Our moulding customers throw sprues, runners and rejects into bags and regrind them elsewhere, which mixes colours and costs transport. We want a medium-speed plastic granulator that stands beside one injection press and returns the scrap at once.

1. Output: at least 50 kg/h, all shift. Feed is runners up to 300 mm long and small rejects, dropped in by hand or by a picker. A thick sprue root now and then must not stall it.
2. Regrind: nominally under 7 mm, collected in the machine and drawn off by the customer's vacuum loader, whose hose pushes over a 40 mm tube.
3. Room, shut and working: 700 mm wide, 950 mm deep, feed rim no higher than 1,600 mm. It is rolled out for cleaning.
4. Mass: under 320 kg, on wheels, moved and parked by one person.
5. Supply: 380 V three-phase, 50 Hz, from a 16 A outlet.
6. Safety: nobody may reach moving knives through the feed or discharge (ISO 13857). Nobody may open it before the knives stop, and one electrical fault must not defeat the guards.
7. Colour change: one operator opens every space that holds plastic without tools, with no more than 80 N of hand force.
8. Knives: the customer's own fitter changes and resets them with hand tools.
9. Noise and dust: an operator works within a metre all shift. Low noise and no flying chips matter more than extra output.
10. Volume and price: 300 a year, sold in the middle of the market. It must outlast cheap machines, but buyers will not pay for a premium one.
11. Maker: a machine builder with a sheet-metal shop and a jobbing foundry nearby. There is no budget for press tools or moulds, and fitters should not have to scrape or match parts by hand.

---

**What the scrap does to the machine**

1. *Power.* At 50 kg/h, 4 kW leaves 80 Wh per kilogram. A 4 kW motor draws 8.5 A, which suits a 16 A outlet.

2. *Load cases.* I take a thick sprue root as a 10 kN blow at the knife edge. On a 200 mm cutting circle that is 10,000 × 0.1 = 1,000 N m. Steady torque is 26.5 × 335/90 × 0.96 = 95 N m, or 950 N at the edge.

**Slow knives with stored energy**

3. *Speed.* A rotor on the motor's shaft would run at 1,440 rpm, with its edges at 15 m/s. That is the wrong way for noise and dust. A 90:335 belt drive gives 387 rpm and 4.05 m/s.

4. *Flywheel.* A gearmotor of the same power and speed peaks at about 218 N m, or 2.2 kN at the edge, so the sprue root must be cut from stored energy. The large pulley therefore sits on the rotor and doubles as a flywheel. The turning parts store an estimated 470 J, enough for 47 mm of cut at 10 kN. Three SPA belts wrap the small pulley by 140°.

5. *Short, staggered knives.* Three full-width knives would shear 270 mm at once. I use two carriers, each with three knives 135 mm long, keyed 90° apart. Against two fixed knives this gives twelve cuts a turn, 30° apart. The knives slant 2°, so each cut is spread over 2.7° and ends before the next begins.

6. *Blows go into seats.* The rotor's top turns rearward. The rear knife is struck downward and lies on a beam. The front knife is struck upward and is screwed up under its block. The screws mostly clamp.

7. *Shaft.* C45, 65 mm. A blow at mid-span gives 10,000 × 366/4 = 915 N m. At a keyway, taken as 58 mm round, that is 48 MPa. Spherical roller bearings 22210 carry it; the left one floats 1.5 mm each way.

**A chamber built round its rotor**

8. *Bolted chamber.* A one-piece cast box would not take a finished rotor: its 206 mm end discs cannot pass the 100 mm housing bores, so it would have to be stacked inside. Two cast-iron walls and two cross blocks are instead dowelled and screwed round the finished rotor. Grey iron suits these thick, bored shapes, and 300 a year pays for patterns.

9. *Knives.* D2 at 59 HRC. Each fixed knife has four edges, and two screws set it to a 0.2 mm gap.

10. *Screen.* Stainless steel, 3 mm, with 638 holes of 6 mm, lying 4 mm outside the cutting circle.

**Getting scrap in and keeping arms and chips out**

11. *Folded path.* A straight chute with 850 mm between rim and knives would put the rim at 657 + 850 = 1,507 mm. A chip leaving at 4.05 m/s rises 0.84 m, to 1,493 mm, so a slightly faster one gets out. It also gives an arm a straight way down. I place the mouth forward and send scrap through a rubber curtain, under an apron, over a baffle and down the rear slope. The rim is then at 1,594 mm.

12. *Baffle.* It runs 400 mm down a 35° slope, then 95 mm at 60°. The fold tips a long runner's nose down before it meets the back. Both slots are about 96 mm.

**Opening only after the rotor stops**

13. *Two lids.* The hopper tips back 45° onto a rest. The screen cradle swings down 78° once the bin is out. Each is held by a hand knob on an M10 × 0.75 screw.

14. *Slow threads instead of a guard lock.* A locking switch needs a standstill signal and more wiring. The interlock plungers are pressed 2 mm, so they release after about three turns. The knobs need about 26 turns, and the rotor runs down meanwhile, in an estimated 11 s. Four sprung pins lift the hopper so that its switch really opens.

15. *Circuit.* Two channels pass both switches and the emergency stop to a safety relay, which also monitors two contactors in series.

**Frame, bin and cabinet**

16. *Frame.* Two 8 mm folded side plates with a welded deck and rear plate. The chamber drops between them with 1 mm each side for shims. This needs no press tools and no hand matching.

17. *Bin.* Stainless sheet on two rails, with a sliding 40 mm suction tube.

18. *Cabinet.* It stands on the right, 144 mm wide, with belts above a shelf and switchgear below.

**Making**

- Walls, blocks, bearing housings, carriers and pulleys: sand cast, then machined. They need draft and machining stock. Carriers are ductile iron GJS-600.
- Frame, cradle, hopper, bin and cabinet: laser cut, folded where needed, welded.
- Shaft, end discs, hinge pin and pivot bushes: turned from C45.
- Knives: milled soft, hardened, ground. The six rotor knives are ground as a set.
- Bought: motor, belts, taper bushes, bearings, seals, castors, knobs, handle, switches and switchgear.

**Assembly**

1. Weld and coat the frame with its two drip trays; fit the castors.
2. Stack discs and carriers on the shaft, tighten the nut, screw on the knives.
3. Close walls and blocks round the rotor; add housings, bearings and caps.
4. Fit the fixed knives and set their gap; add cradle, screen, lock block and switches.
5. Lower the chamber into the frame, shim and bolt it; add rear cover, motor and rest.
6. Fit the cabinet, wiring, pulleys and belts.
7. Pin on the hopper; slide in the bin.
8. Test earth, interlocks and rotation.

**Check against the brief**

- *Output 50 kg/h:* to be tested.
- *Runners of 300 mm:* to be tested; I estimate a limit of 350 mm. Some long runners dropped on end may stay leaning in the funnel, in sight, but a picker cannot push them on. If the test shows this, baffle and curtain must be reworked.
- *Sprue root:* to be tested. If the flywheel supplied all 1,000 N m, the 45 mm shaft end, taken as 39.5 mm round at its keyway, would see 83 MPa in shear. The pulley key alone would see 1,000/0.0225/(3.5 × 26) = 488 MPa, so the taper bush's grip must carry most of it. This is the drive's weak spot: before release the bush's rated torque must be checked against 1,000 N m, and a larger bush and shaft end drawn if it falls short.
- *Regrind under 7 mm:* the holes are 6 mm, but slivers can pass lengthwise; to be tested.
- *Hose:* met, 40 mm tube.
- *Room:* met, 594 × 857 mm, rim at 1,594 mm. Opened, it needs more depth.
- *Mass:* estimated 264 kg, to be weighed. Even 320 kg on three castors is 107 kg each, against a rating of 160 kg. Rolling by one person is to be tested; pedal brakes on the two rear castors park it.
- *Supply:* met at 8.5 A; the starting surge is to be tested.
- *Reach through the feed:* met on the drawing. ISO 13857 counts its 850 mm from the slot, and from the first slot, along the baffle, the way is 222 + 95 + 542 = 859 mm. This sets the hopper's height: one 200 mm lower would leave only 222 + 95 + 352 = 669 mm. The funnel is kept to 78 mm, so that the rim stays under 1,600 mm. The two bends hinder an arm further, but the feed still needs a safety assessment before sale.
- *Reach through the discharge, bin out:* met on the drawing. The 6 mm round holes pass, with the knives 7 mm behind the screen's outer face where 5 mm is asked, and the fines chutes narrow to 3.9 mm. With the cradle pushed 1 mm aside one opens to 4.7 mm, where 10 mm is asked and the disc is 29 mm behind. Between the screen's front edge and the fixed knife the slot is under 3 mm. This is why the fixed knives' washers measure only 20 mm: for heavy ones of 28 mm the edge would need four scallops to swing past, which would leave slots of nearly 6 mm. There ISO 13857 asks for 10 mm, and the knives pass about 7 mm behind.
- *Opening after standstill:* to be tested; there is no brake. The price is slow unscrewing at each colour change. If a hand can beat the run-down, a guard lock must be added.
- *Single electrical fault:* missed at the switches. The two-channel circuit is meant to cover a fault in the wiring, to be tested, but each lid has one switch, so a jammed plunger would hold both channels closed. Each lid therefore needs a second switch, one for each channel, at the price of two more leads. Where these switches sit beside the lock block, and how their leads reach the cabinet's terminals, has still to be worked out.
- *Tool-free opening:* met for hopper, chamber, screen, bin and drip trays; missed for the pockets behind the end discs, which open only with tools and shed their fines through the chutes. Opening them by hand would take new walls and housings, so I ask the buyer: may these fines mix into the next colour? *80 N:* missed at the knobs if they are tightened to an estimated 6 N m: 6/0.052 = 115 N on each side of the 52 mm rim. Knobs of 80 mm would need 6/0.080 = 75 N, with the 6 N m still to be tested. But the upper one would stand only 76 − 27 − 40 = 9 mm before the hopper, and the lower one would leave no room for fingers before the cradle. A thicker lock block that carries both screws further forward has to be worked out first, with the flange and the ledge that they pass through. Lifting the hopper off its rest is estimated at 50/0.76 = 66 N at its handle, to be tested. The rest holds it at 45° for this reason: at 55° it would take about 66 N m, or 66/0.76 = 87 N. The hand forces at the cradle and the bin are not shown yet, and have to be worked out and measured.
- *Knife service:* met with hand tools, though the rear adjusters lie behind a screwed cover and the rotor knives must be reground together.
- *Noise and dust:* to be tested. Dust and spent grease from before the seals would drop to the floor, so a tray under each wall catches them. Both trays are wiped out by hand when the bin is out.
- *Price:* not costed; this must be done before release.
- *Outlasting cheap machines:* not shown; knife wear and the shaft's fatigue at its keyways need a sum and an endurance run.
- *Volume and maker:* met; no press tools or moulds, and dowels and shims replace hand matching.

The second switches and the larger knobs are not in the model below yet. They hold up its release, and so do the check of the taper bush, the costing and the buyer's answer on the fines.

design.py (build123d, millimetres) builds the pieces and their assembly, and ends with product, the parts list, where each made piece names the folder of its shop programs. Its other words: bodies: what moves as one, the first standing still; joins: how the copies of a body hold; joints: a tree, each at 0 in the pose drawn; stops: copies that meet at the end of a range; couples: gears, screws, belts and cables; followers: pushed along until they touch; order: each copy with the way it comes from, and how far; show: about six seconds of the product at work; yearly: how many are made in a year; spec: the ratings, loads, sizes and flows of such a product; drives: what moves each axis; tools: tool points with their payload; harnesses: wires and cables with their ends, holds and runs, cut to length; tolerances: datums, sizes and fits that matter, by piece. Part 1 of 6:

FILE: design.py
"""Medium-speed beside-the-press plastic granulator: cutting circle 200, chamber 270 wide, 4 kW.

x runs along the rotor from the chamber's middle toward the cabinet, y back from the chamber's front, z up from the floor.
Each module lists its sizes, then where its pieces lie (..._AT) and where its screws bear (..._SCREWS), then its pieces.
"""

import math

from build123d import *


SIDES = (-1, 1)
UP, DOWN, RIGHT, LEFT, REAR, FORE = (0, 0, 1), (0, 0, -1), (1, 0, 0), (-1, 0, 0), (0, 1, 0), (0, -1, 0)
STANDS = (Align.CENTER, Align.CENTER, Align.MIN)
HANGS = (Align.CENTER, Align.CENTER, Align.MAX)
OVER = Rot(180, 0, 0)


def sin(angle):
    return math.sin(math.radians(angle))


def cos(angle):
    return math.cos(math.radians(angle))


def tan(angle):
    return math.tan(math.radians(angle))


def polar(radius, angle):
    return radius * cos(angle), radius * sin(angle)


def heading(a, b):
    return math.degrees(math.atan2(b[1] - a[1], b[0] - a[0]))


def facing(point, way, across=None):
    """A place whose z points the given way."""
    return Plane(origin=point, z_dir=way, x_dir=across or (REAR if way[0] else RIGHT)).location


def side(x, y, z):
    """A place for a piece that is drawn as seen from the cabinet's side."""
    return facing((x, y, z), RIGHT)


def slant(x, a, b):
    """A place at a, on the face that runs from a to b in the side view."""
    return Pos(x, *a) * Rot(heading(a, b), 0, 0)


def seen(place, along, out):
    """Where a point of a slanted face lies in the side view."""
    return tuple((place * Pos(0, along, out)).position)[1:]


def about(points, origin):
    return [(u - origin[0], v - origin[1]) for u, v in points]


def lifted(places, by):
    return [place * Pos(0, 0, by) for place in places]


def spaced(pitch, count):
    """A row about its middle."""
    return [(k - (count - 1) / 2) * pitch for k in range(count)]


def beside(points, by, closed=False):
    """The line that runs to the left of the given one."""
    line = []
    for k, point in enumerate(points):
        before = heading(points[k - 1], point) if k or closed else heading(point, points[1])
        after = heading(point, points[(k + 1) % len(points)]) if k < len(points) - 1 or closed else before
        turn = (after - before + 180) % 360 - 180
        du, dv = polar(by / cos(turn / 2), before + turn / 2 + 90)
        line.append((point[0] + du, point[1] + dv))
    return line


def nearest(sketch, *points):
    return [sketch.vertices().sort_by_distance((*point, 0))[0] for point in points]


def folded(points, thickness, radius):
    """Section of a folded sheet: one face follows the points, and the metal lies to their left."""
    other = beside(points, thickness)
    with BuildSketch() as section:
        Polygon(*points, *other[::-1], align=None)
        for k in range(1, len(points) - 1):
            left = sin(heading(points[k], points[k + 1]) - heading(points[k - 1], points[k])) > 0
            inside, outside = (other[k], points[k]) if left else (points[k], other[k])
            fillet(nearest(section, inside), radius)
            fillet(nearest(section, outside), radius + thickness)
    return section.sketch


def stepped(start, *steps):
    """Half section of a turned shape along z, from start through steps of (diameter, end)."""
    points = [(0, start)]
    for d, end in steps:
        points += [(d / 2, points[-1][1]), (d / 2, end)]
    with BuildSketch(Plane.XZ) as section:
        Polygon(*points, (0, points[-1][1]), align=None)
    return section.sketch


def drill(piece_at, places, d, depth, start=0):
    """Holes in the piece that lies at piece_at, from start to depth below each place."""
    with Locations(*[piece_at.inverse() * place for place in lifted(places, -start)]):
        Cylinder(d / 2, depth - start, align=HANGS, mode=Mode.SUBTRACT)


def drill_point(d):
    """The cone that a twist drill leaves under each of the current places."""
    Cone(0, d / 2, d / 2 / tan(59), align=HANGS, mode=Mode.SUBTRACT)


def rims(part, d, *heights):
    """The round edges of that diameter at those heights."""
    return [e for e in part.edges().filter_by(GeomType.CIRCLE) if abs(2 * e.radius - d) < 0.1 and any(abs(e.arc_center.Z - z) < 0.01 for z in heights)]


# ---------------------------------------------------------------- standard parts

CLEAR = {4: 4.5, 5: 5.5, 6: 6.6, 8: 9, 10: 11}
COUNTERBORE = {6: 11, 8: 14.5, 10: 17.5}
CAP_HEAD = {4: (7, 3), 5: (8.5, 4), 6: (10, 5), 8: (13, 6), 10: (16, 8)}  # head, socket
HEXAGON = {6: (10, 4, 5.2), 8: (13, 5.3, 6.8), 10: (16, 6.4, 8.4)}  # flats, head, nut
BUTTON_HEAD = {4: (7.6, 2.2, 2.5), 5: (9.5, 2.75, 3), 6: (10.5, 3.3, 4)}  # head, height, socket
WASHER_D, WASHER_T = 20, 2  # M10
CLINCH_HOLE, CLINCH_HEAD = {4: 5.4, 5: 6.4, 6: 8.75}, {4: (7.9, 2), 5: (8.7, 2), 6: (11, 4)}
STUD_FLANGE, STUD_HOLE = 1, 7  # of a weld stud, ISO 13918; the hole clears the flange of an M5
TOOTHED = {5: (5.3, 10, 0.6), 6: (6.4, 11, 0.7), 8: (8.4, 15, 0.8)}  # DIN 6798 A: bore, outside, thickness; plain rings


def make_cap_screw(d, length):
    head, key = CAP_HEAD[d]
    with BuildPart() as screw:
        revolve(stepped(-length, (d, 0), (head, d)), Axis.Z)
        chamfer(rims(screw, head, d), d / 10)
        with BuildSketch(Plane.XY.offset(d)):
            RegularPolygon(key / 2, 6, major_radius=False)
        extrude(amount=-0.55 * d, mode=Mode.SUBTRACT)
    return screw.part


def make_hex_screw(d, length):
    flats, head, _ = HEXAGON[d]
    with BuildPart() as screw:
        with BuildSketch():
            RegularPolygon(flats / 2, 6, major_radius=False)
        extrude(amount=head)
        Cone(flats / 2 + head / tan(30), flats / 2 - 0.1, head, align=STANDS, mode=Mode.INTERSECT)
        Cylinder(d / 2, length, align=HANGS)
    return screw.part


def make_button_screw(d, length):
    head, high, key = BUTTON_HEAD[d]
    with BuildPart() as screw:
        revolve(stepped(-length, (d, 0), (head, high)), Axis.Z)
        fillet(rims(screw, head, high), 0.85 * high)
        with BuildSketch(Plane.XY.offset(high)):
            RegularPolygon(key / 2, 6, major_radius=False)
        extrude(amount=-0.6 * high, mode=Mode.SUBTRACT)
    return screw.part


def make_set_screw(d, length):
    with BuildPart() as screw:
        Cylinder(d / 2, length, align=HANGS)
        chamfer(rims(screw, d, -length), 0.6)
        with BuildSketch():
            RegularPolygon(d / 4, 6, major_radius=False)
        extrude(amount=-d / 2, mode=Mode.SUBTRACT)
    return screw.part


def make_nut(d, high=None):
    flats, high = HEXAGON[d][0], high or HEXAGON[d][2]
    with BuildPart() as nut:
        Cylinder(0.58 * flats, high, align=STANDS)
        chamfer(nut.edges(), 0.07 * flats)
        with BuildSketch():
            RegularPolygon(flats / 2, 6, major_radius=False)
            Circle(d / 2, mode=Mode.SUBTRACT)
        extrude(amount=high, mode=Mode.INTERSECT)
    return nut.part


def make_flange_nut():
    """DIN 6923, M5."""
    with BuildPart() as nut:
        with BuildSketch():
            RegularPolygon(4, 6, major_radius=False)
        extrude(amount=5)
        Cylinder(5.9, 1, align=STANDS)
        Hole(2.5)
    return nut.part


def make_weld_stud(d, length):
    with BuildPart() as stud:
        revolve(stepped(0, (d + 1.5, STUD_FLANGE), (d, length)), Axis.Z)
    return stud.part


def make_blind_rivet(d, grip):
    """As it is once set."""
    with BuildPart() as rivet:
        revolve(stepped(-grip - d, (1.4 * d, -grip), (d, 0), (2.1 * d, 1.3)), Axis.Z)
        fillet(rims(rivet, 2.1 * d, 1.3), 1)
        Hole(d / 3)
    return rivet.part


def make_spring_pin(d, length):
    with BuildPart() as pin:
        Cylinder(d / 2, length)
        chamfer(pin.edges().filter_by(GeomType.CIRCLE), 0.1 * d)
        Hole(0.3 * d)
        Box(d, 0.1 * d, length, align=(Align.MIN, Align.CENTER, Align.CENTER), mode=Mode.SUBTRACT)
    return pin.part


def make_ring(bore, outside, high):
    with BuildPart() as ring:
        Cylinder(outside / 2, high, align=STANDS)
        Hole(bore / 2)
    return ring.part


def make_rod(d, length):
    with BuildPart() as rod:
        Cylinder(d / 2, length, align=STANDS)
        chamfer(rod.edges().filter_by(GeomType.CIRCLE), 0.6)
    return rod.part


def make_clinch_nut(d):
    with BuildPart() as nut:
        revolve(stepped(-0.9, (CLINCH_HOLE[d], 0), CLINCH_HEAD[d]), Axis.Z)
        Hole(d / 2)
    return nut.part


def make_eye_bolt(length):
    """DIN 580, M8."""
    with BuildPart() as bolt:
        revolve(stepped(-length, (8, 0), (20, 6)), Axis.Z)
        chamfer(rims(bolt, 20, 6), 3)
        with Locations(facing((0, 0, 18.2), REAR)):
            Torus(14, 4)
    return bolt.part


def make_plunger_sleeve(d, length, nose):
    """A threaded sleeve with a spring inside; it is slotted for its driver at the nose."""
    with BuildPart() as sleeve:
        Cylinder(d / 2, length, align=HANGS)
        chamfer(sleeve.edges().filter_by(GeomType.CIRCLE), d / 12)
        Hole(nose / 2 + 0.05, 0.8 * length)
        Box(d, d / 8, d / 8, align=HANGS, mode=Mode.SUBTRACT)
    return sleeve.part


def make_plunger_pin(d, out, inside):
    with BuildPart() as pin:
        revolve(stepped(-inside, (d, out - d / 2)), Axis.Z)
        with Locations((0, 0, out - d / 2)):
            Sphere(d / 2)
    return pin.part


def make_ball(d):
    with BuildPart() as ball:
        Sphere(d / 2, align=HANGS)
    return ball.part


def make_key(wide, high, length):
    with BuildPart() as key:
        with BuildSketch():
            SlotOverall(length, wide)
        extrude(amount=high)
    return key.part


def make_circlip(groove, thick, wide):
    with BuildPart() as ring:
        with BuildSketch():
            with Locations((0, 0.2 * wide)):
                Circle(groove / 2 + 0.8 * wide)
            with Locations(*[(s * 1.4 * wide, -groove / 2 - 0.4 * wide) for s in SIDES]):
                Circle(0.75 * wide)
                Circle(0.3 * wide, mode=Mode.SUBTRACT)
            Circle(groove / 2, mode=Mode.SUBTRACT)
            Rectangle(1.5 * wide, groove, align=(Align.CENTER, Align.MAX), mode=Mode.SUBTRACT)
        extrude(amount=thick)
    return ring.part


# ---------------------------------------------------------------- main sizes

CHAMBER_W = 270
CUTTING_D = 200
AXIS_Y, AXIS_Z = AXIS = (160, 557)
INNER_X = CHAMBER_W / 2
FRAME_X, FRAME_T, FRAME_L = 167, 8, 692  # inner face, plate, length
FRAME_OUT = FRAME_X + FRAME_T
DECK_Y, DECK_Z = 322, 388  # the deck's front edge and top
CASTOR_H = 104
EDGE, LEAD_IN, WIDE_LEAD_IN = 0.5, 1, 1.5  # chamfers on machined pieces
DRAFT, CAST_R, SEAT_R = 1.5, 3, 1  # of faces left as cast, their corners, and the roots of milled seats

# Three SPA 1432 belts turn the rotor at 387 rpm
MOTOR_RPM, MOTOR_NM, MOTOR_PEAK, MOTOR_H = 1440, 26.5, 2.3, 112
SMALL_D, LARGE_D, BELT_CENTRES, BELT_YIELD = 90, 335, 361, 0.96
RATIO = LARGE_D / SMALL_D
ROTOR_NM, BLOW = MOTOR_NM * RATIO * BELT_YIELD, 10000  # a blow on a thick sprue, in newtons, comes from the flywheel
MOTOR_X, MOTOR_Z = 205, DECK_Z + MOTOR_H  # the shaft's shoulder
MOTOR_Y = round(AXIS_Y + math.sqrt(BELT_CENTRES**2 - (AXIS_Z - MOTOR_Z) ** 2), 1)
FEET_A, FEET_B, FEET_C, FEET_T = 190, 140, 70, 14  # IEC 112M feet
SLACKEN, TIGHTEN = 18, 15  # the motor's travel
FEET_X = (MOTOR_X - FEET_C - FEET_B, MOTOR_X - FEET_C)

# ---------------------------------------------------------------- frame

FRAME_BEND = 10
FOOT_REACH = {-1: 80, 1: 102}  # from the inner face; the right one is under the cabinet
SHOULDER_Z = 430  # the chamber stands on this edge
WINDOWS = ((80, 236, 174, 320), (358, 468, 160, 352))  # y from, to, z from, to
BLOWER_HOLES = [(y, z) for y in (288, 338) for z in (183, 243)]
SPARE_HOLES = ((650, 214), (650, 360))
CASTOR_X, CASTOR_INSET = {-1: -216, 1: 237}, 50
CASTOR_HOLES = (72, 40)
REAR_PLATE_H = 150
RAIL_TOP, RAIL_W, RAIL_H, RAIL_Y, RAIL_STOP = 403, 8, 12, 4, 1.5
TRAY_W, TRAY_L, TRAY_H, TRAY_T, TRAY_Z = 28, 80, 25, 1.5, 350  # drip trays under the walls, clear of bin and cradle
SHIM_T, SHIM_H, SHIM_L, SEAT_LEAD_IN = 1, 20, 320, 2  # the chamber is lowered in with this play each side, and shimmed to suit
CHAMBER_SCREWS_Y, CHAMBER_SCREWS_Z = (22, 302), 418
BIN_L = 268
BAR, BAR_H, BAR_L, CLAMP_BAR_T = 25, 35, 250, 12  # tension bars under the deck, clamp bars on the motor's feet
BAR_NOSE = 15  # from the front end to the first hole
JACK_DROP = 5  # below the bar's middle, which leaves a spanner room at the lock nut
JACK_L, BAR_TAP = 60, BAR_L - BAR_NOSE - FEET_A  # two screws through the rear plate draw the motor back; longer ones would meet its foot screws
CLAMP_BAR_L = FEET_B + 2 * BAR_NOSE
POST, POST_WALL, POST_X, POST_Y, POST_TOP = 35, 2.5, -147, 522.5, 772
POST_FOOT_L, POST_FOOT_W, POST_FOOT_T, POST_PITCH = 120, 40, 6, 92
POST_WASHER = (8.4, 16, 1.6)  # M8
STRAP_T, STRAP_L, STRAP_DROP = 4, 90, 24
POST_L = POST_TOP - STRAP_T - POST_FOOT_T - DECK_Z
POST_VENT_D, POST_VENT_Z = 4, 20  # for welding

FRAME_AT = {s: Pos(s * FRAME_X, 0, CASTOR_H) for s in SIDES}
DECK_AT = Pos(0, DECK_Y, DECK_Z - FRAME_T)
REAR_PLATE_AT = facing((0, FRAME_L, DECK_Z - REAR_PLATE_H / 2), FORE)
RAILS_AT = [side(s * (FRAME_X - RAIL_W / 2), RAIL_Y, RAIL_TOP) for s in SIDES]
TRAYS_AT = [Pos(s * FRAME_X, AXIS_Y, TRAY_Z) * Rot(0, 0, 90 + s * 90) for s in SIDES]  # x inward from the frame side
FRONT_CASTORS = [Pos(CASTOR_X[s], CASTOR_INSET, CASTOR_H) * Rot(0, 0, 90) for s in SIDES]
REAR_CASTORS = [Pos(CASTOR_X[s], FRAME_L - CASTOR_INSET, CASTOR_H) * Rot(0, 0, 90) for s in SIDES]
BAR_Z = DECK_Z - FRAME_T - BAR_H / 2
BARS_AT = [Pos(x, MOTOR_Y - FEET_A / 2 - BAR_NOSE, BAR_Z) for x in FEET_X]
POST_FOOT_AT = Pos(POST_X, POST_Y, DECK_Z)

CASTOR_T = 3
CASTOR_SCREWS = [c * Pos(u * CASTOR_HOLES[0] / 2, v * CASTOR_HOLES[1] / 2, -CASTOR_T) * OVER for c in FRONT_CASTORS + REAR_CASTORS for u in SIDES for v in SIDES]
CHAMBER_SCREWS = [facing((s * FRAME_OUT, y, CHAMBER_SCREWS_Z), (s, 0, 0)) for s in SIDES for y in CHAMBER_SCREWS_Y]  # under their washers
SHIMS_AT = [side(s * (FRAME_X - SHIM_T / 2), sum(CHAMBER_SCREWS_Y) / 2, CHAMBER_SCREWS_Z) for s in SIDES]
CABINET_T = 2
CABINET_SCREWS = [side(FRAME_OUT + CABINET_T, y, z) for y in (18, 640) for z in (145, 338)]
MOTOR_SCREWS = [Pos(x, MOTOR_Y + s * FEET_A / 2, BAR_Z - BAR_H / 2) * OVER for x in FEET_X for s in SIDES]
CLAMP_BARS_AT = [Pos(sum(FEET_X) / 2, MOTOR_Y + s * FEET_A / 2, DECK_Z + FEET_T) for s in SIDES]
JACK_HOLES = [facing((x, FRAME_L, BAR_Z - JACK_DROP), REAR) for x in FEET_X]
JACK_SCREWS = lifted(JACK_HOLES, WASHER_T)
JACK_NUTS = [place * OVER for place in lifted(JACK_HOLES, -FRAME_T)]
DECK_SCREWS = [Pos(s * 154, 668, DECK_Z) for s in SIDES]  # under their washers; they close the threads for lifting eyes
POST_SCREWS = [POST_FOOT_AT * Pos(0, s * POST_PITCH / 2, POST_FOOT_T) for s in SIDES]  # under their washers


def frame_side(s):
    """A side plate with its foot folded outward."""
    high, low = SHOULDER_Z - CASTOR_H, DECK_Z - CASTOR_H
    with BuildPart() as plate:
        extrude(Plane.XZ * folded([(0, high), (0, 0), (s * FOOT_REACH[s], 0)][::s], FRAME_T, FRAME_BEND), FRAME_L, dir=REAR)
        fillet(plate.edges().filter_by(Axis.Z).group_by(Axis.X)[0 if s < 0 else -1], 10)
        with BuildSketch(Plane.YZ) as step:
            with Locations((DECK_Y, low)):
                Rectangle(FRAME_L, high, align=Align.MIN)
            fillet(nearest(step, (DECK_Y, low)), 8)
        extrude(amount=FRAME_T, both=True, mode=Mode.SUBTRACT)
        fillet(plate.edges().filter_by(Axis.X).sort_by_distance((0, DECK_Y, high))[0], 8)
        drill(FRAME_AT[s], CHAMBER_SCREWS, CLEAR[10], FRAME_T)
        drill(FRAME_AT[s], CASTOR_SCREWS, 8, CASTOR_T + FRAME_T)
    return plate.part


def make_left_frame_side():
    with BuildPart() as plate:
        add(frame_side(-1))
        with BuildSketch(Plane.YZ):
            for y0, y1, z0, z1 in WINDOWS:
                with Locations((y0, z0 - CASTOR_H)):
                    RectangleRounded(y1 - y0, z1 - z0, 8, align=Align.MIN)
            with Locations(*about([*BLOWER_HOLES, *SPARE_HOLES], (0, CASTOR_H))):
                Circle(CLEAR[8] / 2)
        extrude(amount=-FRAME_T, mode=Mode.SUBTRACT)
    return plate.part


def make_right_frame_side():
    with BuildPart() as plate:
        add(frame_side(1))
        drill(FRAME_AT[1], CABINET_SCREWS, 8, CABINET_T + FRAME_T)
    return plate.part


def make_deck():
    with BuildPart() as deck:
        with BuildSketch():
            Rectangle(2 * FRAME_X, FRAME_L - FRAME_T - DECK_Y, align=(Align.CENTER, Align.MIN))
            with Locations(*[(x, MOTOR_Y - DECK_Y + s * FEET_A / 2 + (TIGHTEN - SLACKEN) / 2) for x in FEET_X for s in SIDES]):
                SlotCenterToCenter(SLACKEN + TIGHTEN, CLEAR[10], rotation=90, mode=Mode.SUBTRACT)
        extrude(amount=FRAME_T)
        drill(DECK_AT, POST_SCREWS, 8, POST_FOOT_T + FRAME_T)
        drill(DECK_AT, DECK_SCREWS, 10, FRAME_T)
        drill(DECK_AT, COVER_FOOT_SCREWS, 6, COVER_T + FRAME_T)
    return deck.part


def make_rear_plate():
    with BuildPart() as plate:
        Box(2 * FRAME_X, REAR_PLATE_H, FRAME_T, align=STANDS)
        drill(REAR_PLATE_AT, JACK_HOLES, CLEAR[10], FRAME_T)
    return plate.part


def make_bin_rail():
    run = BIN_L - BIN_T - RAIL_Y
    with BuildPart() as rail:
        with BuildSketch():  # a lead-in at the front, a stop at the rear
            Polygon((0, -RAIL_H), (run + RAIL_H, -RAIL_H), (run + RAIL_H, RAIL_STOP), (run, RAIL_STOP), (run, 0), (10, 0), (0, -3), align=None)
        extrude(amount=RAIL_W / 2, both=True)
    return rail.part


def make_drip_tray():
    """The frame side that it is welded to closes its back."""
    with BuildPart() as tray:
        Box(TRAY_W, TRAY_L, TRAY_H, align=(Align.MIN, Align.CENTER, Align.MIN))
        with Locations((0, 0, TRAY_T)):
            Box(TRAY_W - TRAY_T, TRAY_L - 2 * TRAY_T, TRAY_H, align=(Align.MIN, Align.CENTER, Align.MIN), mode=Mode.SUBTRACT)
    return tray.part


def make_frame_shim():
    with BuildPart() as shim:
        Box(SHIM_L, SHIM_H, SHIM_T)
        drill(SHIMS_AT[1], CHAMBER_SCREWS, CLEAR[10] + 1, FRAME_T + SHIM_T)
    return shim.part


def make_tension_bar():
    with BuildPart() as bar:
        Box(BAR, BAR_L, BAR_H, align=(Align.CENTER, Align.MIN, Align.CENTER))
        drill(BARS_AT[0], MOTOR_SCREWS, CLEAR[10], BAR_H)
        with Locations(facing((0, BAR_L, -JACK_DROP), REAR)):
            Hole(5, BAR_TAP)  # M10, for the jack screw
    return bar.part


def make_clamp_bar():
    with BuildPart() as bar:
        Box(CLAMP_BAR_L, BAR, CLAMP_BAR_T, align=STANDS)
        with GridLocations(FEET_B, 0, 2, 1):
            Hole(5)  # M10
    return bar.part


def make_rest_foot():
    with BuildPart() as foot:
        with BuildSketch():
            RectangleRounded(POST_FOOT_W, POST_FOOT_L, 5)
        extrude(amount=POST_FOOT_T)
        drill(POST_FOOT_AT, POST_SCREWS, CLEAR[8], POST_FOOT_T)
    return foot.part


def make_rest_post():
    with BuildPart() as post:
        with BuildSketch():
            RectangleRounded(POST, POST, 2 * POST_WALL)
            RectangleRounded(POST - 2 * POST_WALL, POST - 2 * POST_WALL, POST_WALL, mode=Mode.SUBTRACT)
        extrude(amount=POST_L)
        with Locations(side(POST / 2, 0, POST_VENT_Z)):
            Hole(POST_VENT_D / 2, 2 * POST_WALL)
    return post.part


def make_rest_strap():
    with BuildPart() as strap:
        extrude(Plane.XZ * folded([(STRAP_L, -STRAP_DROP), (STRAP_L, 0), (0, 0)], STRAP_T, STRAP_T), POST / 2, both=True)
    return strap.part


# ---------------------------------------------------------------- castors, bought

WHEEL_D, WHEEL_W, WHEEL_RIM, AXLE_D = 75, 32, 56, 8
FORK_GAP, CASTOR_PLATE = 38, (92, 58)
TRAIL, RACE_D, RACE_H = 28, 50, 9
AXLE_Z = WHEEL_D / 2 - CASTOR_H
PEDAL_PIVOT, PEDAL_SWING = (-TRAIL - 17, 0, -27.5), 23
FORKS_AT = [castor * Rot(0, 0, turn) for castor, turn in zip(REAR_CASTORS, (200, 158))]
FRONT_WHEELS = [castor * facing((0, 0, AXLE_Z), REAR) for castor in FRONT_CASTORS]
REAR_WHEELS = [fork * facing((-TRAIL, 0, AXLE_Z), REAR) for fork in FORKS_AT]
PEDALS_AT = [fork * facing(PEDAL_PIVOT, FORE) for fork in FORKS_AT]


def castor_axle():
    with BuildPart() as axle:
        Cylinder(AXLE_D / 2, FORK_GAP + 2 * CASTOR_T, rotation=(90, 0, 0))
        with BuildSketch(*[Plane.XZ.offset(s * (FORK_GAP / 2 + CASTOR_T + 2.5)) for s in SIDES]):
            RegularPolygon(6.5, 6, major_radius=False)
        extrude(amount=2.5, both=True)
    return axle.part


def castor_plate():
    with BuildSketch() as plate:
        RectangleRounded(*CASTOR_PLATE, 7)
        with GridLocations(*CASTOR_HOLES, 2, 2):
            Circle(CLEAR[8] / 2, mode=Mode.SUBTRACT)
    return plate.sketch


def make_fixed_castor_fork():
    with BuildPart() as fork:
        extrude(castor_plate(), -CASTOR_T)
        with BuildSketch(*[Plane.XZ.offset(s * (FORK_GAP + CASTOR_T) / 2) for s in SIDES]) as leg:
            Polygon((-25, -CASTOR_T), (-25, -25), (-11, AXLE_Z - 12), (11, AXLE_Z - 12), (25, -25), (25, -CASTOR_T), align=None)
            fillet(leg.vertices().group_by(Axis.Y)[0], 11)
        extrude(amount=CASTOR_T / 2, both=True)
        add(Pos(0, 0, AXLE_Z) * castor_axle())
    return fork.part


def make_swivel_castor_plate():
    crown = -2 * CASTOR_T - RACE_H
    with BuildPart() as plate:
        extrude(castor_plate(), -CASTOR_T)
        revolve(stepped(crown - 2.2, (15, crown - 0.2), (10, -CASTOR_T - RACE_H / 2), (RACE_D - 4, -CASTOR_T)), Axis.Z)  # king pin and upper race
    return plate.part


def make_swivel_castor_fork():
    top = -CASTOR_T - RACE_H
    with BuildPart() as fork:
        with BuildSketch(Plane.XZ) as leg:
            Polygon((22, top), (-22, top), (-TRAIL - 2, top - 10), (-TRAIL - 25, top - 10), (-TRAIL - 11, AXLE_Z - 12), (-TRAIL + 7, AXLE_Z - 12), (22, top - 12), align=None)
            fillet(leg.vertices().group_by(Axis.Y)[0], 10)
        extrude(amount=FORK_GAP / 2 + CASTOR_T, both=True)
        with Locations((0, 0, top - CASTOR_T), (-RACE_D / 2 - WHEEL_D, 0, top)):
            Box(2 * WHEEL_D, FORK_GAP, CASTOR_H, align=HANGS, mode=Mode.SUBTRACT)
        with Locations((0, 0, top)):
            Cone(RACE_D / 2, RACE_D / 2 - 2, RACE_H / 2, align=STANDS)  # lower race
            Hole(5.1, RACE_H)
        add(Pos(-TRAIL, 0, AXLE_Z) * castor_axle())
        with Locations(PEDAL_PIVOT):
            Cylinder(2.5, FORK_GAP + 2 * CASTOR_T + 2, rotation=(90, 0, 0))
    return fork.part


def make_brake_pedal():
    with BuildPart() as pedal:
        extrude(folded([(0, 1), (-18, 1), (-38, 13)], 2.5, 6), FORK_GAP / 2 - 5, both=True)
        with Locations((-12, -4)):
            Cylinder(3, FORK_GAP / 2)  # brake shoe
        Cylinder(4.5, FORK_GAP - 0.8)
        Hole(2.6)
    return pedal.part


def make_castor_wheel():
    with BuildPart() as wheel:
        Cylinder(WHEEL_RIM / 2, WHEEL_W)
        with Locations(*[(0, 0, s * WHEEL_W / 2) for s in SIDES]):
            Cylinder(WHEEL_RIM / 2 - 4, 8, mode=Mode.SUBTRACT)
        Cylinder(11, FORK_GAP - 0.4)
        Hole(AXLE_D / 2 + 0.1)
    return wheel.part


def make_castor_tyre():
    with BuildPart() as tyre:
        Cylinder(WHEEL_D / 2, WHEEL_W)
        fillet(tyre.edges().filter_by(GeomType.CIRCLE), 8.5)
        Hole(WHEEL_RIM / 2)
    return tyre.part


# ---------------------------------------------------------------- cutting chamber

WALL_T, WALL_L, WALL_FOOT, CHAMBER_TOP = 37, 326, 405, 710
HEEL_RELIEF = 0.6  # the hopper lies on the front block and its hinge, clear of the walls and the rear block
WALL_TOP, SEAT_X = CHAMBER_TOP - HEEL_RELIEF, FRAME_X - SHIM_T
WALL_RIM, WALL_RECESS, PAD_D, PAD_X = 12, 10, 230, 165
PANEL_SILL, PANEL_R, PANEL_DRAFT = SHOULDER_Z + 4, 10, 5
LEAN = 24  # of the front, above the axis
SPIGOT_D = 100  # H7
DUST_D, DUST_IN = 10, 18.5  # dust and spent grease drop from before the seal into a tray, through a window in the bin's flange
DRIP_D, DRIP_DEEP, DRIP_WINDOW = 14, 6, (14, 30)
DISC_D, DISC_T, DISC_GAP, DISC_SINK = 206, 8, 0.5, 1  # the gap at its rim, and how far it lies behind the wall's face
DISC_POCKET = 10.5
CHUTE_W, CHUTE_TOP, CHUTE_RAMP = 60, 477, 30  # fines that pass a disc's rim slide from the bottom of its pocket into the bin
CHUTE_LIP = 419  # the ramp passes the cradle's cheek at 4, which keeps a fingertip from the disc when the bin is out (ISO 13857)
HINGE_D, KNUCKLE_D, EAR_R, EAR_T = 16, 25, 15, 20
HINGE, EAR_X = (330, 734.5), INNER_X + WALL_T - EAR_T / 2
EAR_FLANK, EAR_ROOT = 25, 6.5  # the rear flank's lean, and the fillets at the wall
EAR_FEET = about([(HINGE[0] - EAR_R, WALL_TOP), (WALL_L, HINGE[1] + ((WALL_L - HINGE[0]) * cos(EAR_FLANK) - EAR_R) / sin(EAR_FLANK))], AXIS)
PIN_GROOVE = 14  # a set screw in each ear bears here
PIVOT, PIVOT_D = (290, 475), 16  # the cradle's
PIVOT_PLAY = 0.2
PIVOT_BORE, PIVOT_L, PIVOT_COLLAR_D, PIVOT_H = 10.2, 10, 22, 13  # the cradle swings on two collared bushes, screwed tight to the walls
KNIFE_GAP = 0.2
BED_L, BED_W, BED_T = CHAMBER_W - 0.4, 44, 14  # fixed knives
BED_WEDGE, BED_BEVEL, BED_SLOT = 76, 3, 4
BED_HOLLOW = BED_BEVEL / tan(BED_WEDGE)
BED_OVERHANG, BED_BACK = 3, 2  # of the front seat, and the room behind that knife
BED_TILT = 12  # of the front fixed knife
BED_SCREWS_X, ADJUSTER_X = spaced(68, 4), 78
BED_WASHER = (10.5, 20, 2)  # hardened; the screen's front edge swings past it and the screw's head
FRONT_ADJUSTER_L, REAR_ADJUSTER_L = 12, 35
BAND_Y, BAND_FOOT = 2, -24  # the front block's upright band, and its foot along the leaning face
THROAT_Y, REAR_WALL_T = 78, 24
BEAM_DROP, BEAM_R = 49, 103  # the rear knife's beam, whose chin covers the screen's rear edge
LAND_H, LAND_DEEP = 16, 4  # milled behind the rear knife
WALL_SCREW_X, DOWEL_D, DOWEL_L = 151, 8, 24
DOWEL_FIT, DOWEL_SLIP, DOWEL_IN = DOWEL_D - 0.02, DOWEL_D + 0.1, DOWEL_L / 2 + 2  # tight in the blocks, sliding in the walls
DOWEL_POSITION = 0.04  # in block and in wall; both together are less than the least play
TAPPED = {4: 11, 6: 14, 8: 18, 10: 24, 16: 38}  # depths of blind holes in iron
BED_TAP, FRAME_TAP, DETENT_TAP = 28, 24, 18
FLANGE_PITCH = 130  # square of the bearing housing's screws
LIFTER, LIFTER_STROKE, LIFTERS_Y = (16, 32, 7.5), 5, (84, 110)  # four sprung pins lift a full hopper off its switch as the knob is loosened: thread, length, pin
DETENT, DETENT_STROKE, DETENT_SLOT = (6, 14, 3.5), 1, (8, 1.8)  # two sprung balls drop into slots across the bin's flanges: thread, length, ball
DETENT_DIP = (DETENT[2] - math.sqrt(DETENT[2] ** 2 - DETENT_SLOT[1] ** 2)) / 2

FRONT = Pos(0, 0, AXIS_Z) * Rot(90 - LEAN, 0, 0)  # the leaning face: y up along it, z out of it
BACK = facing((0, WALL_L, AXIS_Z), REAR, LEFT)  # the rear face, likewise
FRONT_TOP = ((CHAMBER_TOP - AXIS_Z) * tan(LEAN), CHAMBER_TOP)
WALL_OUTLINE = about([(0, WALL_FOOT), (WALL_L, WALL_FOOT), (WALL_L, WALL_TOP), ((WALL_TOP - AXIS_Z) * tan(LEAN), WALL_TOP), (0, AXIS_Z)], AXIS)
ROTOR_AT = side(0, *AXIS)
WALLS_AT = {s: side(s * INNER_X, *AXIS) for s in SIDES}
FRONT_KNIFE_AT = Pos(0, AXIS_Y - CUTTING_D / 2 - KNIFE_GAP, AXIS_Z) * Rot(BED_TILT, 0, 0) * Pos(0, -BED_W / 2, BED_T / 2)
REAR_KNIFE_AT = Pos(0, AXIS_Y + CUTTING_D / 2 + KNIFE_GAP + BED_W / 2, AXIS_Z - BED_T / 2)

WALL_SCREWS = [facing((s * WALL_SCREW_X, *p), (s, 0, 0)) for s in SIDES for p in (seen(FRONT, 60, -20), seen(FRONT, 108, -16), (300, 525), (314, 600), (314, 672))]
DOWELS = [facing((s * INNER_X, *p), (s, 0, 0)) for s in SIDES for p in (seen(FRONT, 36, -20), seen(FRONT, 132, -13), (278, 525), (314, 636))]
FRONT_KNIFE_SCREWS = [FRONT_KNIFE_AT * Pos(x, 0, -BED_T / 2) * OVER for x in BED_SCREWS_X]  # under their washers
REAR_KNIFE_SCREWS = [REAR_KNIFE_AT * Pos(x, 0, BED_T / 2) for x in BED_SCREWS_X]
FIXED_KNIVES_AT, FIXED_KNIFE_SCREWS = [FRONT_KNIFE_AT, REAR_KNIFE_AT], FRONT_KNIFE_SCREWS + REAR_KNIFE_SCREWS
FRONT_ADJUSTERS = [FRONT_KNIFE_AT * facing((s * ADJUSTER_X, BED_HOLLOW - BED_W / 2, 0), FORE) for s in SIDES]  # at their tips
REAR_ADJUSTERS = [REAR_KNIFE_AT * facing((s * ADJUSTER_X, BED_W / 2 - BED_HOLLOW, 0), REAR) for s in SIDES]
ADJUSTER_NUTS = [facing((s * ADJUSTER_X, WALL_L, AXIS_Z - BED_T / 2), REAR) for s in SIDES]
PIVOT_SCREWS = [facing((s * INNER_X, *PIVOT), (-s, 0, 0)) for s in SIDES]  # under their bushes
PIN_SCREWS = [Pos(s * EAR_X, HINGE[0], HINGE[1] + EAR_R) for s in SIDES]
BLANKING_SCREWS = [facing((s * 150, 0, 453), FORE) for s in SIDES]
DUST_HOLES = [facing((s * (INNER_X + DUST_IN), AXIS_Y, WALL_FOOT), DOWN) for s in SIDES]
LIFTERS_AT, HOIST_HOLES = [[Pos(s * (INNER_X + (WALL_T - WALL_RECESS) / 2), y, WALL_TOP) for y in row for s in SIDES] for row in (LIFTERS_Y, [170])]  # the last pair takes lifting eyes
DETENT_HOLES = [facing((s * (FRAME_X - RAIL_W - DETENT_SLOT[0]), 245, WALL_FOOT), DOWN) for s in SIDES]  # beside the rails, where a driver reaches them


def wall_panel():
    """What is cast hollow between the wall's rim and its bearing pad."""
    floor = WALL_T - WALL_RECESS
    outline = [(u, max(v, PANEL_SILL - WALL_RIM - AXIS_Z)) for u, v in WALL_OUTLINE]
    with BuildPart() as panel:
        with BuildSketch(Plane.XY.offset(WALL_T)) as mouth:
            Polygon(*beside(outline, WALL_RIM, closed=True), align=None)
            fillet(mouth.vertices(), PANEL_R)
        extrude(amount=-WALL_RECESS, taper=PANEL_DRAFT)
        with Locations((0, 0, floor)):
            Cone(PAD_D / 2, PAD_D / 2 - WALL_RECESS * tan(PANEL_DRAFT), WALL_RECESS, align=STANDS, mode=Mode.SUBTRACT)
        fillet(panel.edges().group_by(Axis.Z)[0], CAST_R)
    return panel.part


def fines_chute(stock=0):
    """What is cast hollow in the inner face, from the disc's pocket down to a ramp over the bin."""
    with BuildPart() as chute:
        for deep in (-stock - CAST_R, DISC_POCKET):
            top, foot = CHUTE_TOP - deep * tan(PANEL_DRAFT), CHUTE_LIP + deep / tan(CHUTE_RAMP)
            with BuildSketch(Plane.XY.offset(deep)):
                with Locations((0, (top + foot) / 2 - AXIS_Z)):
                    Rectangle(CHUTE_W - 2 * deep * tan(PANEL_DRAFT), top - foot)
        loft(ruled=True)
        fillet(chute.edges().filter_by_position(Axis.Z, -stock, DISC_POCKET + 1), CAST_R)
    return chute.part


def eared_outline():
    """The wall with the hopper's hinge ear."""
    hinge = Vector(HINGE) - AXIS
    with BuildSketch() as outline:
        Polygon(*WALL_OUTLINE, align=None)
        Polygon(*EAR_FEET, hinge + polar(EAR_R, -EAR_FLANK), hinge - (EAR_R, 0), align=None)
        with Locations(hinge):
            Circle(EAR_R)
        fillet(nearest(outline, *EAR_FEET), EAR_ROOT)
    return outline.sketch


def make_right_side_wall():
    at = WALLS_AT[1]
    with BuildPart() as wall:
        with BuildSketch():
            Polygon(*WALL_OUTLINE, align=None)
        extrude(amount=WALL_T - EAR_T)
        with BuildSketch(Plane.XY.offset(WALL_T)):
            add(eared_outline())
            with Locations(*about([HINGE], AXIS)):
                Circle((HINGE_D + PIVOT_PLAY) / 2, mode=Mode.SUBTRACT)
        extrude(amount=-EAR_T)
        add(wall_panel(), mode=Mode.SUBTRACT)
        with Locations((0, 0, PAD_X - INNER_X)):  # the pad is faced
            Cylinder(PAD_D / 2 + 1, WALL_RECESS, align=STANDS, mode=Mode.SUBTRACT)
        with Locations((0, SHOULDER_Z - AXIS_Z, SEAT_X - INNER_X)):  # seat for the frame
            Box(2 * WALL_L, WALL_L, WALL_T, align=(Align.CENTER, Align.MAX, Align.MIN), mode=Mode.SUBTRACT)
        chamfer(wall.edges().filter_by(Axis.X).group_by(Axis.Y)[0].sort_by(Axis.Z)[-1], SEAT_LEAD_IN)
        add(fines_chute(), mode=Mode.SUBTRACT)
        revolve(stepped(0, (DISC_D + 2 * DISC_GAP, DISC_POCKET), (SPIGOT_D, WALL_T)), Axis.Z, mode=Mode.SUBTRACT)
        chamfer(rims(wall, SPIGOT_D, PAD_X - INNER_X), LEAD_IN)
        with GridLocations(FLANGE_PITCH, FLANGE_PITCH, 2, 2):
            Hole(5)  # M10
        drill(at, DUST_HOLES, DUST_D, AXIS_Z - WALL_FOOT)
        drill(at, DUST_HOLES, DRIP_D, DRIP_DEEP)
        with Locations(at.inverse() * DUST_HOLES[1] * Pos(0, 0, -DRIP_DEEP)):
            drill_point(DRIP_D)
        drill(at, WALL_SCREWS, CLEAR[10], WALL_T)
        drill(at, WALL_SCREWS, COUNTERBORE[10], 0, -WALL_T)
        drill(at, DOWELS, DOWEL_SLIP, 0, -DOWEL_IN)
        drill(at, CHAMBER_SCREWS, 10, FRAME_T + SHIM_T + FRAME_TAP)
        drill(at, PIVOT_SCREWS, 10, WALL_T)
        drill(at, BLANKING_SCREWS + PIN_SCREWS, 6, TAPPED[6])
        drill(at, DETENT_HOLES, DETENT[0], DETENT_TAP)
        for places, d in ((LIFTERS_AT, LIFTER[0]), (HOIST_HOLES, 10)):
            drill(at, places, d, TAPPED[d])
    return wall.part


def make_left_side_wall():
    with BuildPart() as wall:
        add(make_right_side_wall())
        mirror(about=Plane.XY, mode=Mode.REPLACE)
    return wall.part


def front_corners():
    """Of the front block in the side view: from the throat over the top, down the front, and up under the knife's seat."""
    seat_in, seat_out = [seen(FRONT_KNIFE_AT, along, BED_T / 2) for along in (BED_W / 2 - BED_OVERHANG, -BED_W / 2 - BED_BACK)]
    band_z = AXIS_Z + BAND_FOOT / cos(LEAN) - BAND_Y * tan(LEAN)
    drop = ((seat_out[1] - band_z) * cos(LEAN) + (seat_out[0] - BAND_Y) * sin(LEAN)) / cos(LEAN + BED_TILT)
    heel = seen(FRONT_KNIFE_AT, -BED_W / 2 - BED_BACK, BED_T / 2 - drop)
    throat = (THROAT_Y, AXIS_Z + math.sqrt(math.dist(seat_in, AXIS) ** 2 - (THROAT_Y - AXIS_Y) ** 2))
    return [throat, (THROAT_Y, CHAMBER_TOP), FRONT_TOP, (BAND_Y, AXIS_Z + BAND_Y / tan(LEAN)), (BAND_Y, band_z), heel, seat_out, seat_in]


def drill_block_ends(at):
    drill(at, WALL_SCREWS, 10, WALL_SCREW_X - INNER_X + TAPPED[10])
    drill(at, DOWELS, DOWEL_FIT, DOWEL_IN)


def make_front_block():
    """Its inner face follows the knives; the front fixed knife is screwed up against it."""
    corners = about(front_corners(), AXIS)
    with BuildPart() as block:
        with BuildSketch(Plane(FRONT.inverse() * ROTOR_AT)) as section:
            with BuildLine():
                Polyline(*corners)
                RadiusArc(corners[-1], corners[0], math.hypot(*corners[0]))
            make_face()
            fillet(nearest(section, corners[-2]), SEAT_R)
        extrude(amount=INNER_X, both=True)
        drill_block_ends(FRONT)
        drill(FRONT, FRONT_KNIFE_SCREWS, 10, BED_T + BED_TAP)
        drill(FRONT, FRONT_ADJUSTERS, 8, 0, -BED_W)
        drill(FRONT, LOCK_BLOCK_SCREWS, 8, LOCK_BLOCK - LOCK_BLOCK_SINK + TAPPED[8])
        drill(FRONT, SWITCH_SCREWS, 4, SWITCH_T + TAPPED[4])
    return block.part


def rear_corners():
    """Of the rear block in the side view: from the chin under the beam, up the back, and down to the knife's seat."""
    chin, nose = [(AXIS_Y + math.sqrt(BEAM_R**2 - drop**2), AXIS_Z - drop) for drop in (BEAM_DROP, BED_T)]
    inner, seat = WALL_L - REAR_WALL_T, AXIS_Z - BED_T
    return [chin, (WALL_L, chin[1] - (WALL_L - chin[0]) * tan(DRAFT)), (WALL_L, WALL_TOP), (inner, WALL_TOP),
            (inner, seat + LAND_H), (inner + LAND_DEEP, seat + LAND_H), (inner + LAND_DEEP, seat), nose]


def make_rear_block():
    """The rear wall, with the beam that the rear fixed knife lies on."""
    corners = about(rear_corners(), AXIS)
    with BuildPart() as block:
        with BuildSketch(Plane(BACK.inverse() * ROTOR_AT)) as section:
            with BuildLine():
                Polyline(*corners)
                RadiusArc(corners[-1], corners[0], BEAM_R)
            make_face()
            fillet(nearest(section, corners[0]), CAST_R / 2)
        extrude(amount=INNER_X, both=True)
        drill_block_ends(BACK)
        drill(BACK, REAR_KNIFE_SCREWS, 10, BED_T + BED_TAP)
        drill(BACK, ADJUSTER_NUTS, 8, REAR_WALL_T)
        drill(BACK, COVER_TOP_SCREWS, 6, COVER_T + TAPPED[6])
    return block.part


def make_fixed_knife():
    """Both flanks are ground hollow, which leaves four cutting edges."""
    w, t = BED_W / 2, BED_T / 2
    flank = [(w, -t), (w - BED_HOLLOW, BED_BEVEL - t), (w - BED_HOLLOW, t - BED_BEVEL), (w, t)]
    with BuildPart() as knife:
        with BuildSketch(Plane.YZ):
            Polygon(*flank, *[(-u, -v) for u, v in flank], align=None)
        extrude(amount=BED_L / 2, both=True)
        with BuildSketch():
            with Locations(*[(x, 0) for x in BED_SCREWS_X]):
                SlotCenterToCenter(BED_SLOT, CLEAR[10], rotation=90)
        extrude(amount=t, both=True, mode=Mode.SUBTRACT)
    return knife.part


# Rear cover, over the adjusters and the cradle's heel
COVER_T, COVER_DEEP, COVER_TOP, COVER_LIP, COVER_W = 2, 26, 588, 24, 332
COVER_SCREW_X, COVER_SCREW_OUT = 90, 14
COVER_AT = side(0, WALL_L, DECK_Z)
COVER_TOP_SCREWS = [facing((s * COVER_SCREW_X, WALL_L + COVER_T, COVER_TOP + COVER_SCREW_OUT), REAR) for s in SIDES]
COVER_FOOT_SCREWS = [Pos(s * COVER_SCREW_X, WALL_L + COVER_DEEP + COVER_SCREW_OUT, DECK_Z + COVER_T) for s in SIDES]
COVER_SCREWS = COVER_TOP_SCREWS + COVER_FOOT_SCREWS


def make_rear_cover():
    t, high, half = COVER_T, COVER_TOP - DECK_Z, COVER_W / 2
    with BuildPart() as cover:
        section = [(0, high + COVER_LIP), (0, high - t), (COVER_DEEP - t, high - t), (COVER_DEEP - t, 0), (COVER_DEEP + COVER_LIP, 0)]
        extrude(folded(section, t, t), half - 2 * t, both=True)
        wings = [(0.5, -half), (COVER_DEEP, -half), (COVER_DEEP, half), (0.5, half)]
        extrude(Plane.XZ.offset(-high / 2) * folded(wings, t, t), high / 2 - 2.5 * t, both=True)
        drill(COVER_AT, COVER_SCREWS, 7.5, t)
    return cover.part


# ---------------------------------------------------------------- bearings

HOUSING_D, HOUSING_FLANGE, BOSS_D, HOUSING_H, SPIGOT_L = 226, 12, 132, 32, 6
FLANGE_R, BOSS_R, HOUSING_SPIGOT_D = 4, 2, SPIGOT_D - 0.02
CAP_T, CAP_PITCH, CAP_TAP, CAP_RECESS = 10, 80, 20, 7
JOURNAL_D, BEARING_D, BEARING_W = 50, 90, 23  # 22210
BEARING_X, CAP_PLAY, FLOAT = 171, 0.15, 1.5  # the left bearing floats so far each way
SEAL_BORE, SEAL_D, SEAL_W = 60, 80, 8  # DIN 3760
SEAL_LIP, LIP_D, CAP_LIP_D = 2, SEAL_BORE + 2, JOURNAL_D + 2  # each seal is pressed against a lip that shields it
NIPPLE_Z, NIPPLE_SINK, NIPPLE_SEAT, NIPPLE_TAP, GREASE_D = 20, 1, 12, 10, 6
CAP_X, BEARING_SEAT = PAD_X + HOUSING_H, BEARING_X - PAD_X
CAP_SPIGOT_D, OPEN_SPIGOT = BEARING_D - 0.04, CAP_X - BEARING_X - BEARING_W - CAP_PLAY
GREASE_BLOCK, GREASE_PORT, PORT_DROP, PORT_HOLE = (16, 25, 32), (365, 650), 22, 14  # the drive side is greased from behind the chamber, through a pipe
PIPE_D, PIPE_WALL, PIPE_BEND, PIPE_TOP = 6, 1, 18, 725
UNION_L, UNION_THREAD, UNION_SOCKET = 22, 7, 12

HOUSINGS_AT = [facing((s * PAD_X, *AXIS), (s, 0, 0), (0, s, 0)) for s in SIDES]
CAPS_AT = lifted(HOUSINGS_AT, HOUSING_H)
BEARINGS_AT = [housing * Pos(0, 0, BEARING_SEAT + play) for housing, play in zip(HOUSINGS_AT, (FLOAT, 0))]
SEALS_AT = [place * OVER for place in lifted(HOUSINGS_AT, SEAL_LIP + SEAL_W - SPIGOT_L)]  # facing the dust, so that spent grease passes out
CAP_SEAL_AT = CAPS_AT[1] * Pos(0, 0, CAP_T - SEAL_LIP) * OVER
PORTS_AT = [housing * facing((0, BOSS_D / 2 - NIPPLE_SINK, NIPPLE_Z), REAR) for housing in HOUSINGS_AT]
GREASE_BLOCK_AT = Pos(PAD_X + NIPPLE_Z, GREASE_PORT[0], GREASE_PORT[1] + PORT_DROP)
NIPPLES_AT = [PORTS_AT[0], GREASE_BLOCK_AT * facing((-GREASE_BLOCK[0] / 2, 0, -PORT_DROP), LEFT)]
UNIONS_AT = [PORTS_AT[1], GREASE_BLOCK_AT * Rot(0, 0, 90)]
PIPE_AT = side(PAD_X + NIPPLE_Z, AXIS_Y, PIPE_TOP)
HOUSING_SCREWS = [h * Pos(u * FLANGE_PITCH / 2, v * FLANGE_PITCH / 2, HOUSING_FLANGE) for h in HOUSINGS_AT for u in SIDES for v in SIDES]
CAP_SCREWS = [cap * Pos(u * CAP_PITCH / 2, v * CAP_PITCH / 2, CAP_T) for cap in CAPS_AT for u in SIDES for v in SIDES]


def make_bearing_housing():
    at = HOUSINGS_AT[1]
    with BuildPart() as housing:
        revolve(stepped(-SPIGOT_L, (HOUSING_SPIGOT_D, 0), (HOUSING_D, HOUSING_FLANGE), (BOSS_D, HOUSING_H)), Axis.Z)
        fillet(rims(housing, HOUSING_D, HOUSING_FLANGE), FLANGE_R)
        fillet(rims(housing, BOSS_D, HOUSING_FLANGE), BOSS_R)
        revolve(stepped(-SPIGOT_L, (LIP_D, SEAL_LIP - SPIGOT_L), (SEAL_D, BEARING_SEAT), (BEARING_D, HOUSING_H)), Axis.Z, mode=Mode.SUBTRACT)
        chamfer(rims(housing, SPIGOT_D, -SPIGOT_L) + rims(housing, SEAL_D, BEARING_SEAT) + rims(housing, BEARING_D, HOUSING_H), LEAD_IN)
        chamfer(rims(housing, HOUSING_D, 0) + rims(housing, BOSS_D, HOUSING_H), EDGE)
        drill(at, HOUSING_SCREWS, CLEAR[10], HOUSING_FLANGE)
        drill(at, CAP_SCREWS, 8, CAP_T + CAP_TAP)
        drill(at, PORTS_AT, NIPPLE_SEAT, 0, -2 * NIPPLE_SINK)
        drill(at, PORTS_AT, 8, NIPPLE_TAP)
        drill(at, PORTS_AT, GREASE_D, (BOSS_D - BEARING_D) / 2)  # to the bearing's grease groove
    return housing.part


def bearing_cap():
    with BuildPart() as cap:
        Cylinder(BOSS_D / 2, CAP_T, align=STANDS)
        chamfer(rims(cap, BOSS_D, CAP_T), WIDE_LEAD_IN)
        chamfer(rims(cap, BOSS_D, 0), EDGE)
        with GridLocations(CAP_PITCH, CAP_PITCH, 2, 2):
            Hole(CLEAR[8] / 2)
    return cap.part


def make_blind_cap():
    with BuildPart() as cap:
        add(bearing_cap())
        Hole(SEAL_D / 2, CAP_RECESS)
    return cap.part

def make_open_cap():
    with BuildPart() as cap:
        add(bearing_cap())
        Cylinder(CAP_SPIGOT_D / 2, OPEN_SPIGOT, align=HANGS)
        revolve(stepped(-CAP_T, (SEAL_D, CAP_T - SEAL_LIP), (CAP_LIP_D, CAP_T)), Axis.Z, mode=Mode.SUBTRACT)
        chamfer(rims(cap, CAP_SPIGOT_D, -OPEN_SPIGOT), EDGE)
        chamfer(rims(cap, SEAL_D, -OPEN_SPIGOT), LEAD_IN)
    return cap.part


def make_grease_block():
    with BuildPart() as block:
        Box(*GREASE_BLOCK, align=HANGS)
        drill(GREASE_BLOCK_AT, [GREASE_BLOCK_AT, NIPPLES_AT[1]], 8, NIPPLE_TAP)  # M8 x 1
        Hole(PIPE_D / 2 - PIPE_WALL, PORT_DROP)
    return block.part


def pipe_corners():
    """The grease pipe rises from the housing, runs back along the cabinet's wall, and drops into the block."""
    first, last = about([seen(union, 0, UNION_L - UNION_SOCKET) for union in UNIONS_AT], (AXIS_Y, PIPE_TOP))
    return [first, (first[0], 0), (last[0], 0), last]


def make_grease_pipe():
    with BuildPart() as pipe:
        with BuildLine() as line:
            FilletPolyline(*pipe_corners(), radius=PIPE_BEND)
        with BuildSketch(Plane(pipe_corners()[0], RIGHT, REAR)):
            Circle(PIPE_D / 2)
            Circle(PIPE_D / 2 - PIPE_WALL, mode=Mode.SUBTRACT)
        sweep(path=line.wire())
    return pipe.part


def make_pipe_union():
    with BuildPart() as union:
        revolve(stepped(-UNION_THREAD, (8, 0), (10, UNION_L)), Axis.Z)
        for start, high in ((2, 5), (UNION_L - 11, 11)):  # body and cap nut
            with BuildSketch(Plane.XY.offset(start)):
                RegularPolygon(6, 6, major_radius=False)
            extrude(amount=high)
        revolve(stepped(-UNION_THREAD, (PIPE_D - 2 * PIPE_WALL, UNION_L - UNION_SOCKET), (PIPE_D, UNION_L)), Axis.Z, mode=Mode.SUBTRACT)
    return union.part


BEARING_RACE, BEARING_EDGE, ROLLER_D, ROLLERS = 40.85, 1.1, 9.6, 18


def make_bearing_outer_ring():
    with BuildPart() as ring:
        Cylinder(BEARING_D / 2, BEARING_W, align=STANDS)
        chamfer(ring.edges().filter_by(GeomType.CIRCLE), BEARING_EDGE)
        with Locations((0, 0, BEARING_W / 2)):
            Sphere(BEARING_RACE, mode=Mode.SUBTRACT)
            Torus(BEARING_D / 2, 1.5, mode=Mode.SUBTRACT)  # grease groove
    return ring.part


def make_bearing_inner_ring():
    mean = (JOURNAL_D + BEARING_D) / 4
    with BuildPart() as ring:
        Cylinder(mean - 0.4 * ROLLER_D, BEARING_W, align=STANDS)
        with Locations((0, 0, 0.27 * BEARING_W), (0, 0, 0.73 * BEARING_W)):
            with PolarLocations(mean - 0.1, ROLLERS):
                Cylinder(ROLLER_D / 2, 0.36 * BEARING_W)
        with Locations((0, 0, BEARING_W / 2)):
            Cylinder(mean + 0.15 * ROLLER_D, 0.14 * BEARING_W)  # cage
        Hole(JOURNAL_D / 2)
        chamfer(rims(ring, JOURNAL_D, 0, BEARING_W), BEARING_EDGE)
    return ring.part


def make_shaft_seal(bore):
    a, b = bore / 2, SEAL_D / 2
    with BuildPart() as seal:
        with BuildSketch(Plane.XZ):
            Polygon((a + 1, 0), (b, 0), (b, SEAL_W), (b - 2, SEAL_W), (b - 2, 2), (a + 3.5, 2), (a + 3.5, 7), (a + 1, 7), (a, 5.5), (a + 1, 3), align=None)
        revolve(axis=Axis.Z)
    return seal.part


def make_grease_nipple():
    with BuildPart() as nipple:
        revolve(stepped(-5.5, (8, 0), (4.5, 6.5), (6.5, 10.5)), Axis.Z)
        fillet(rims(nipple, 6.5, 10.5), 2)
        with BuildSketch():
            RegularPolygon(4.5, 6, major_radius=False)
        extrude(amount=3)
    return nipple.part
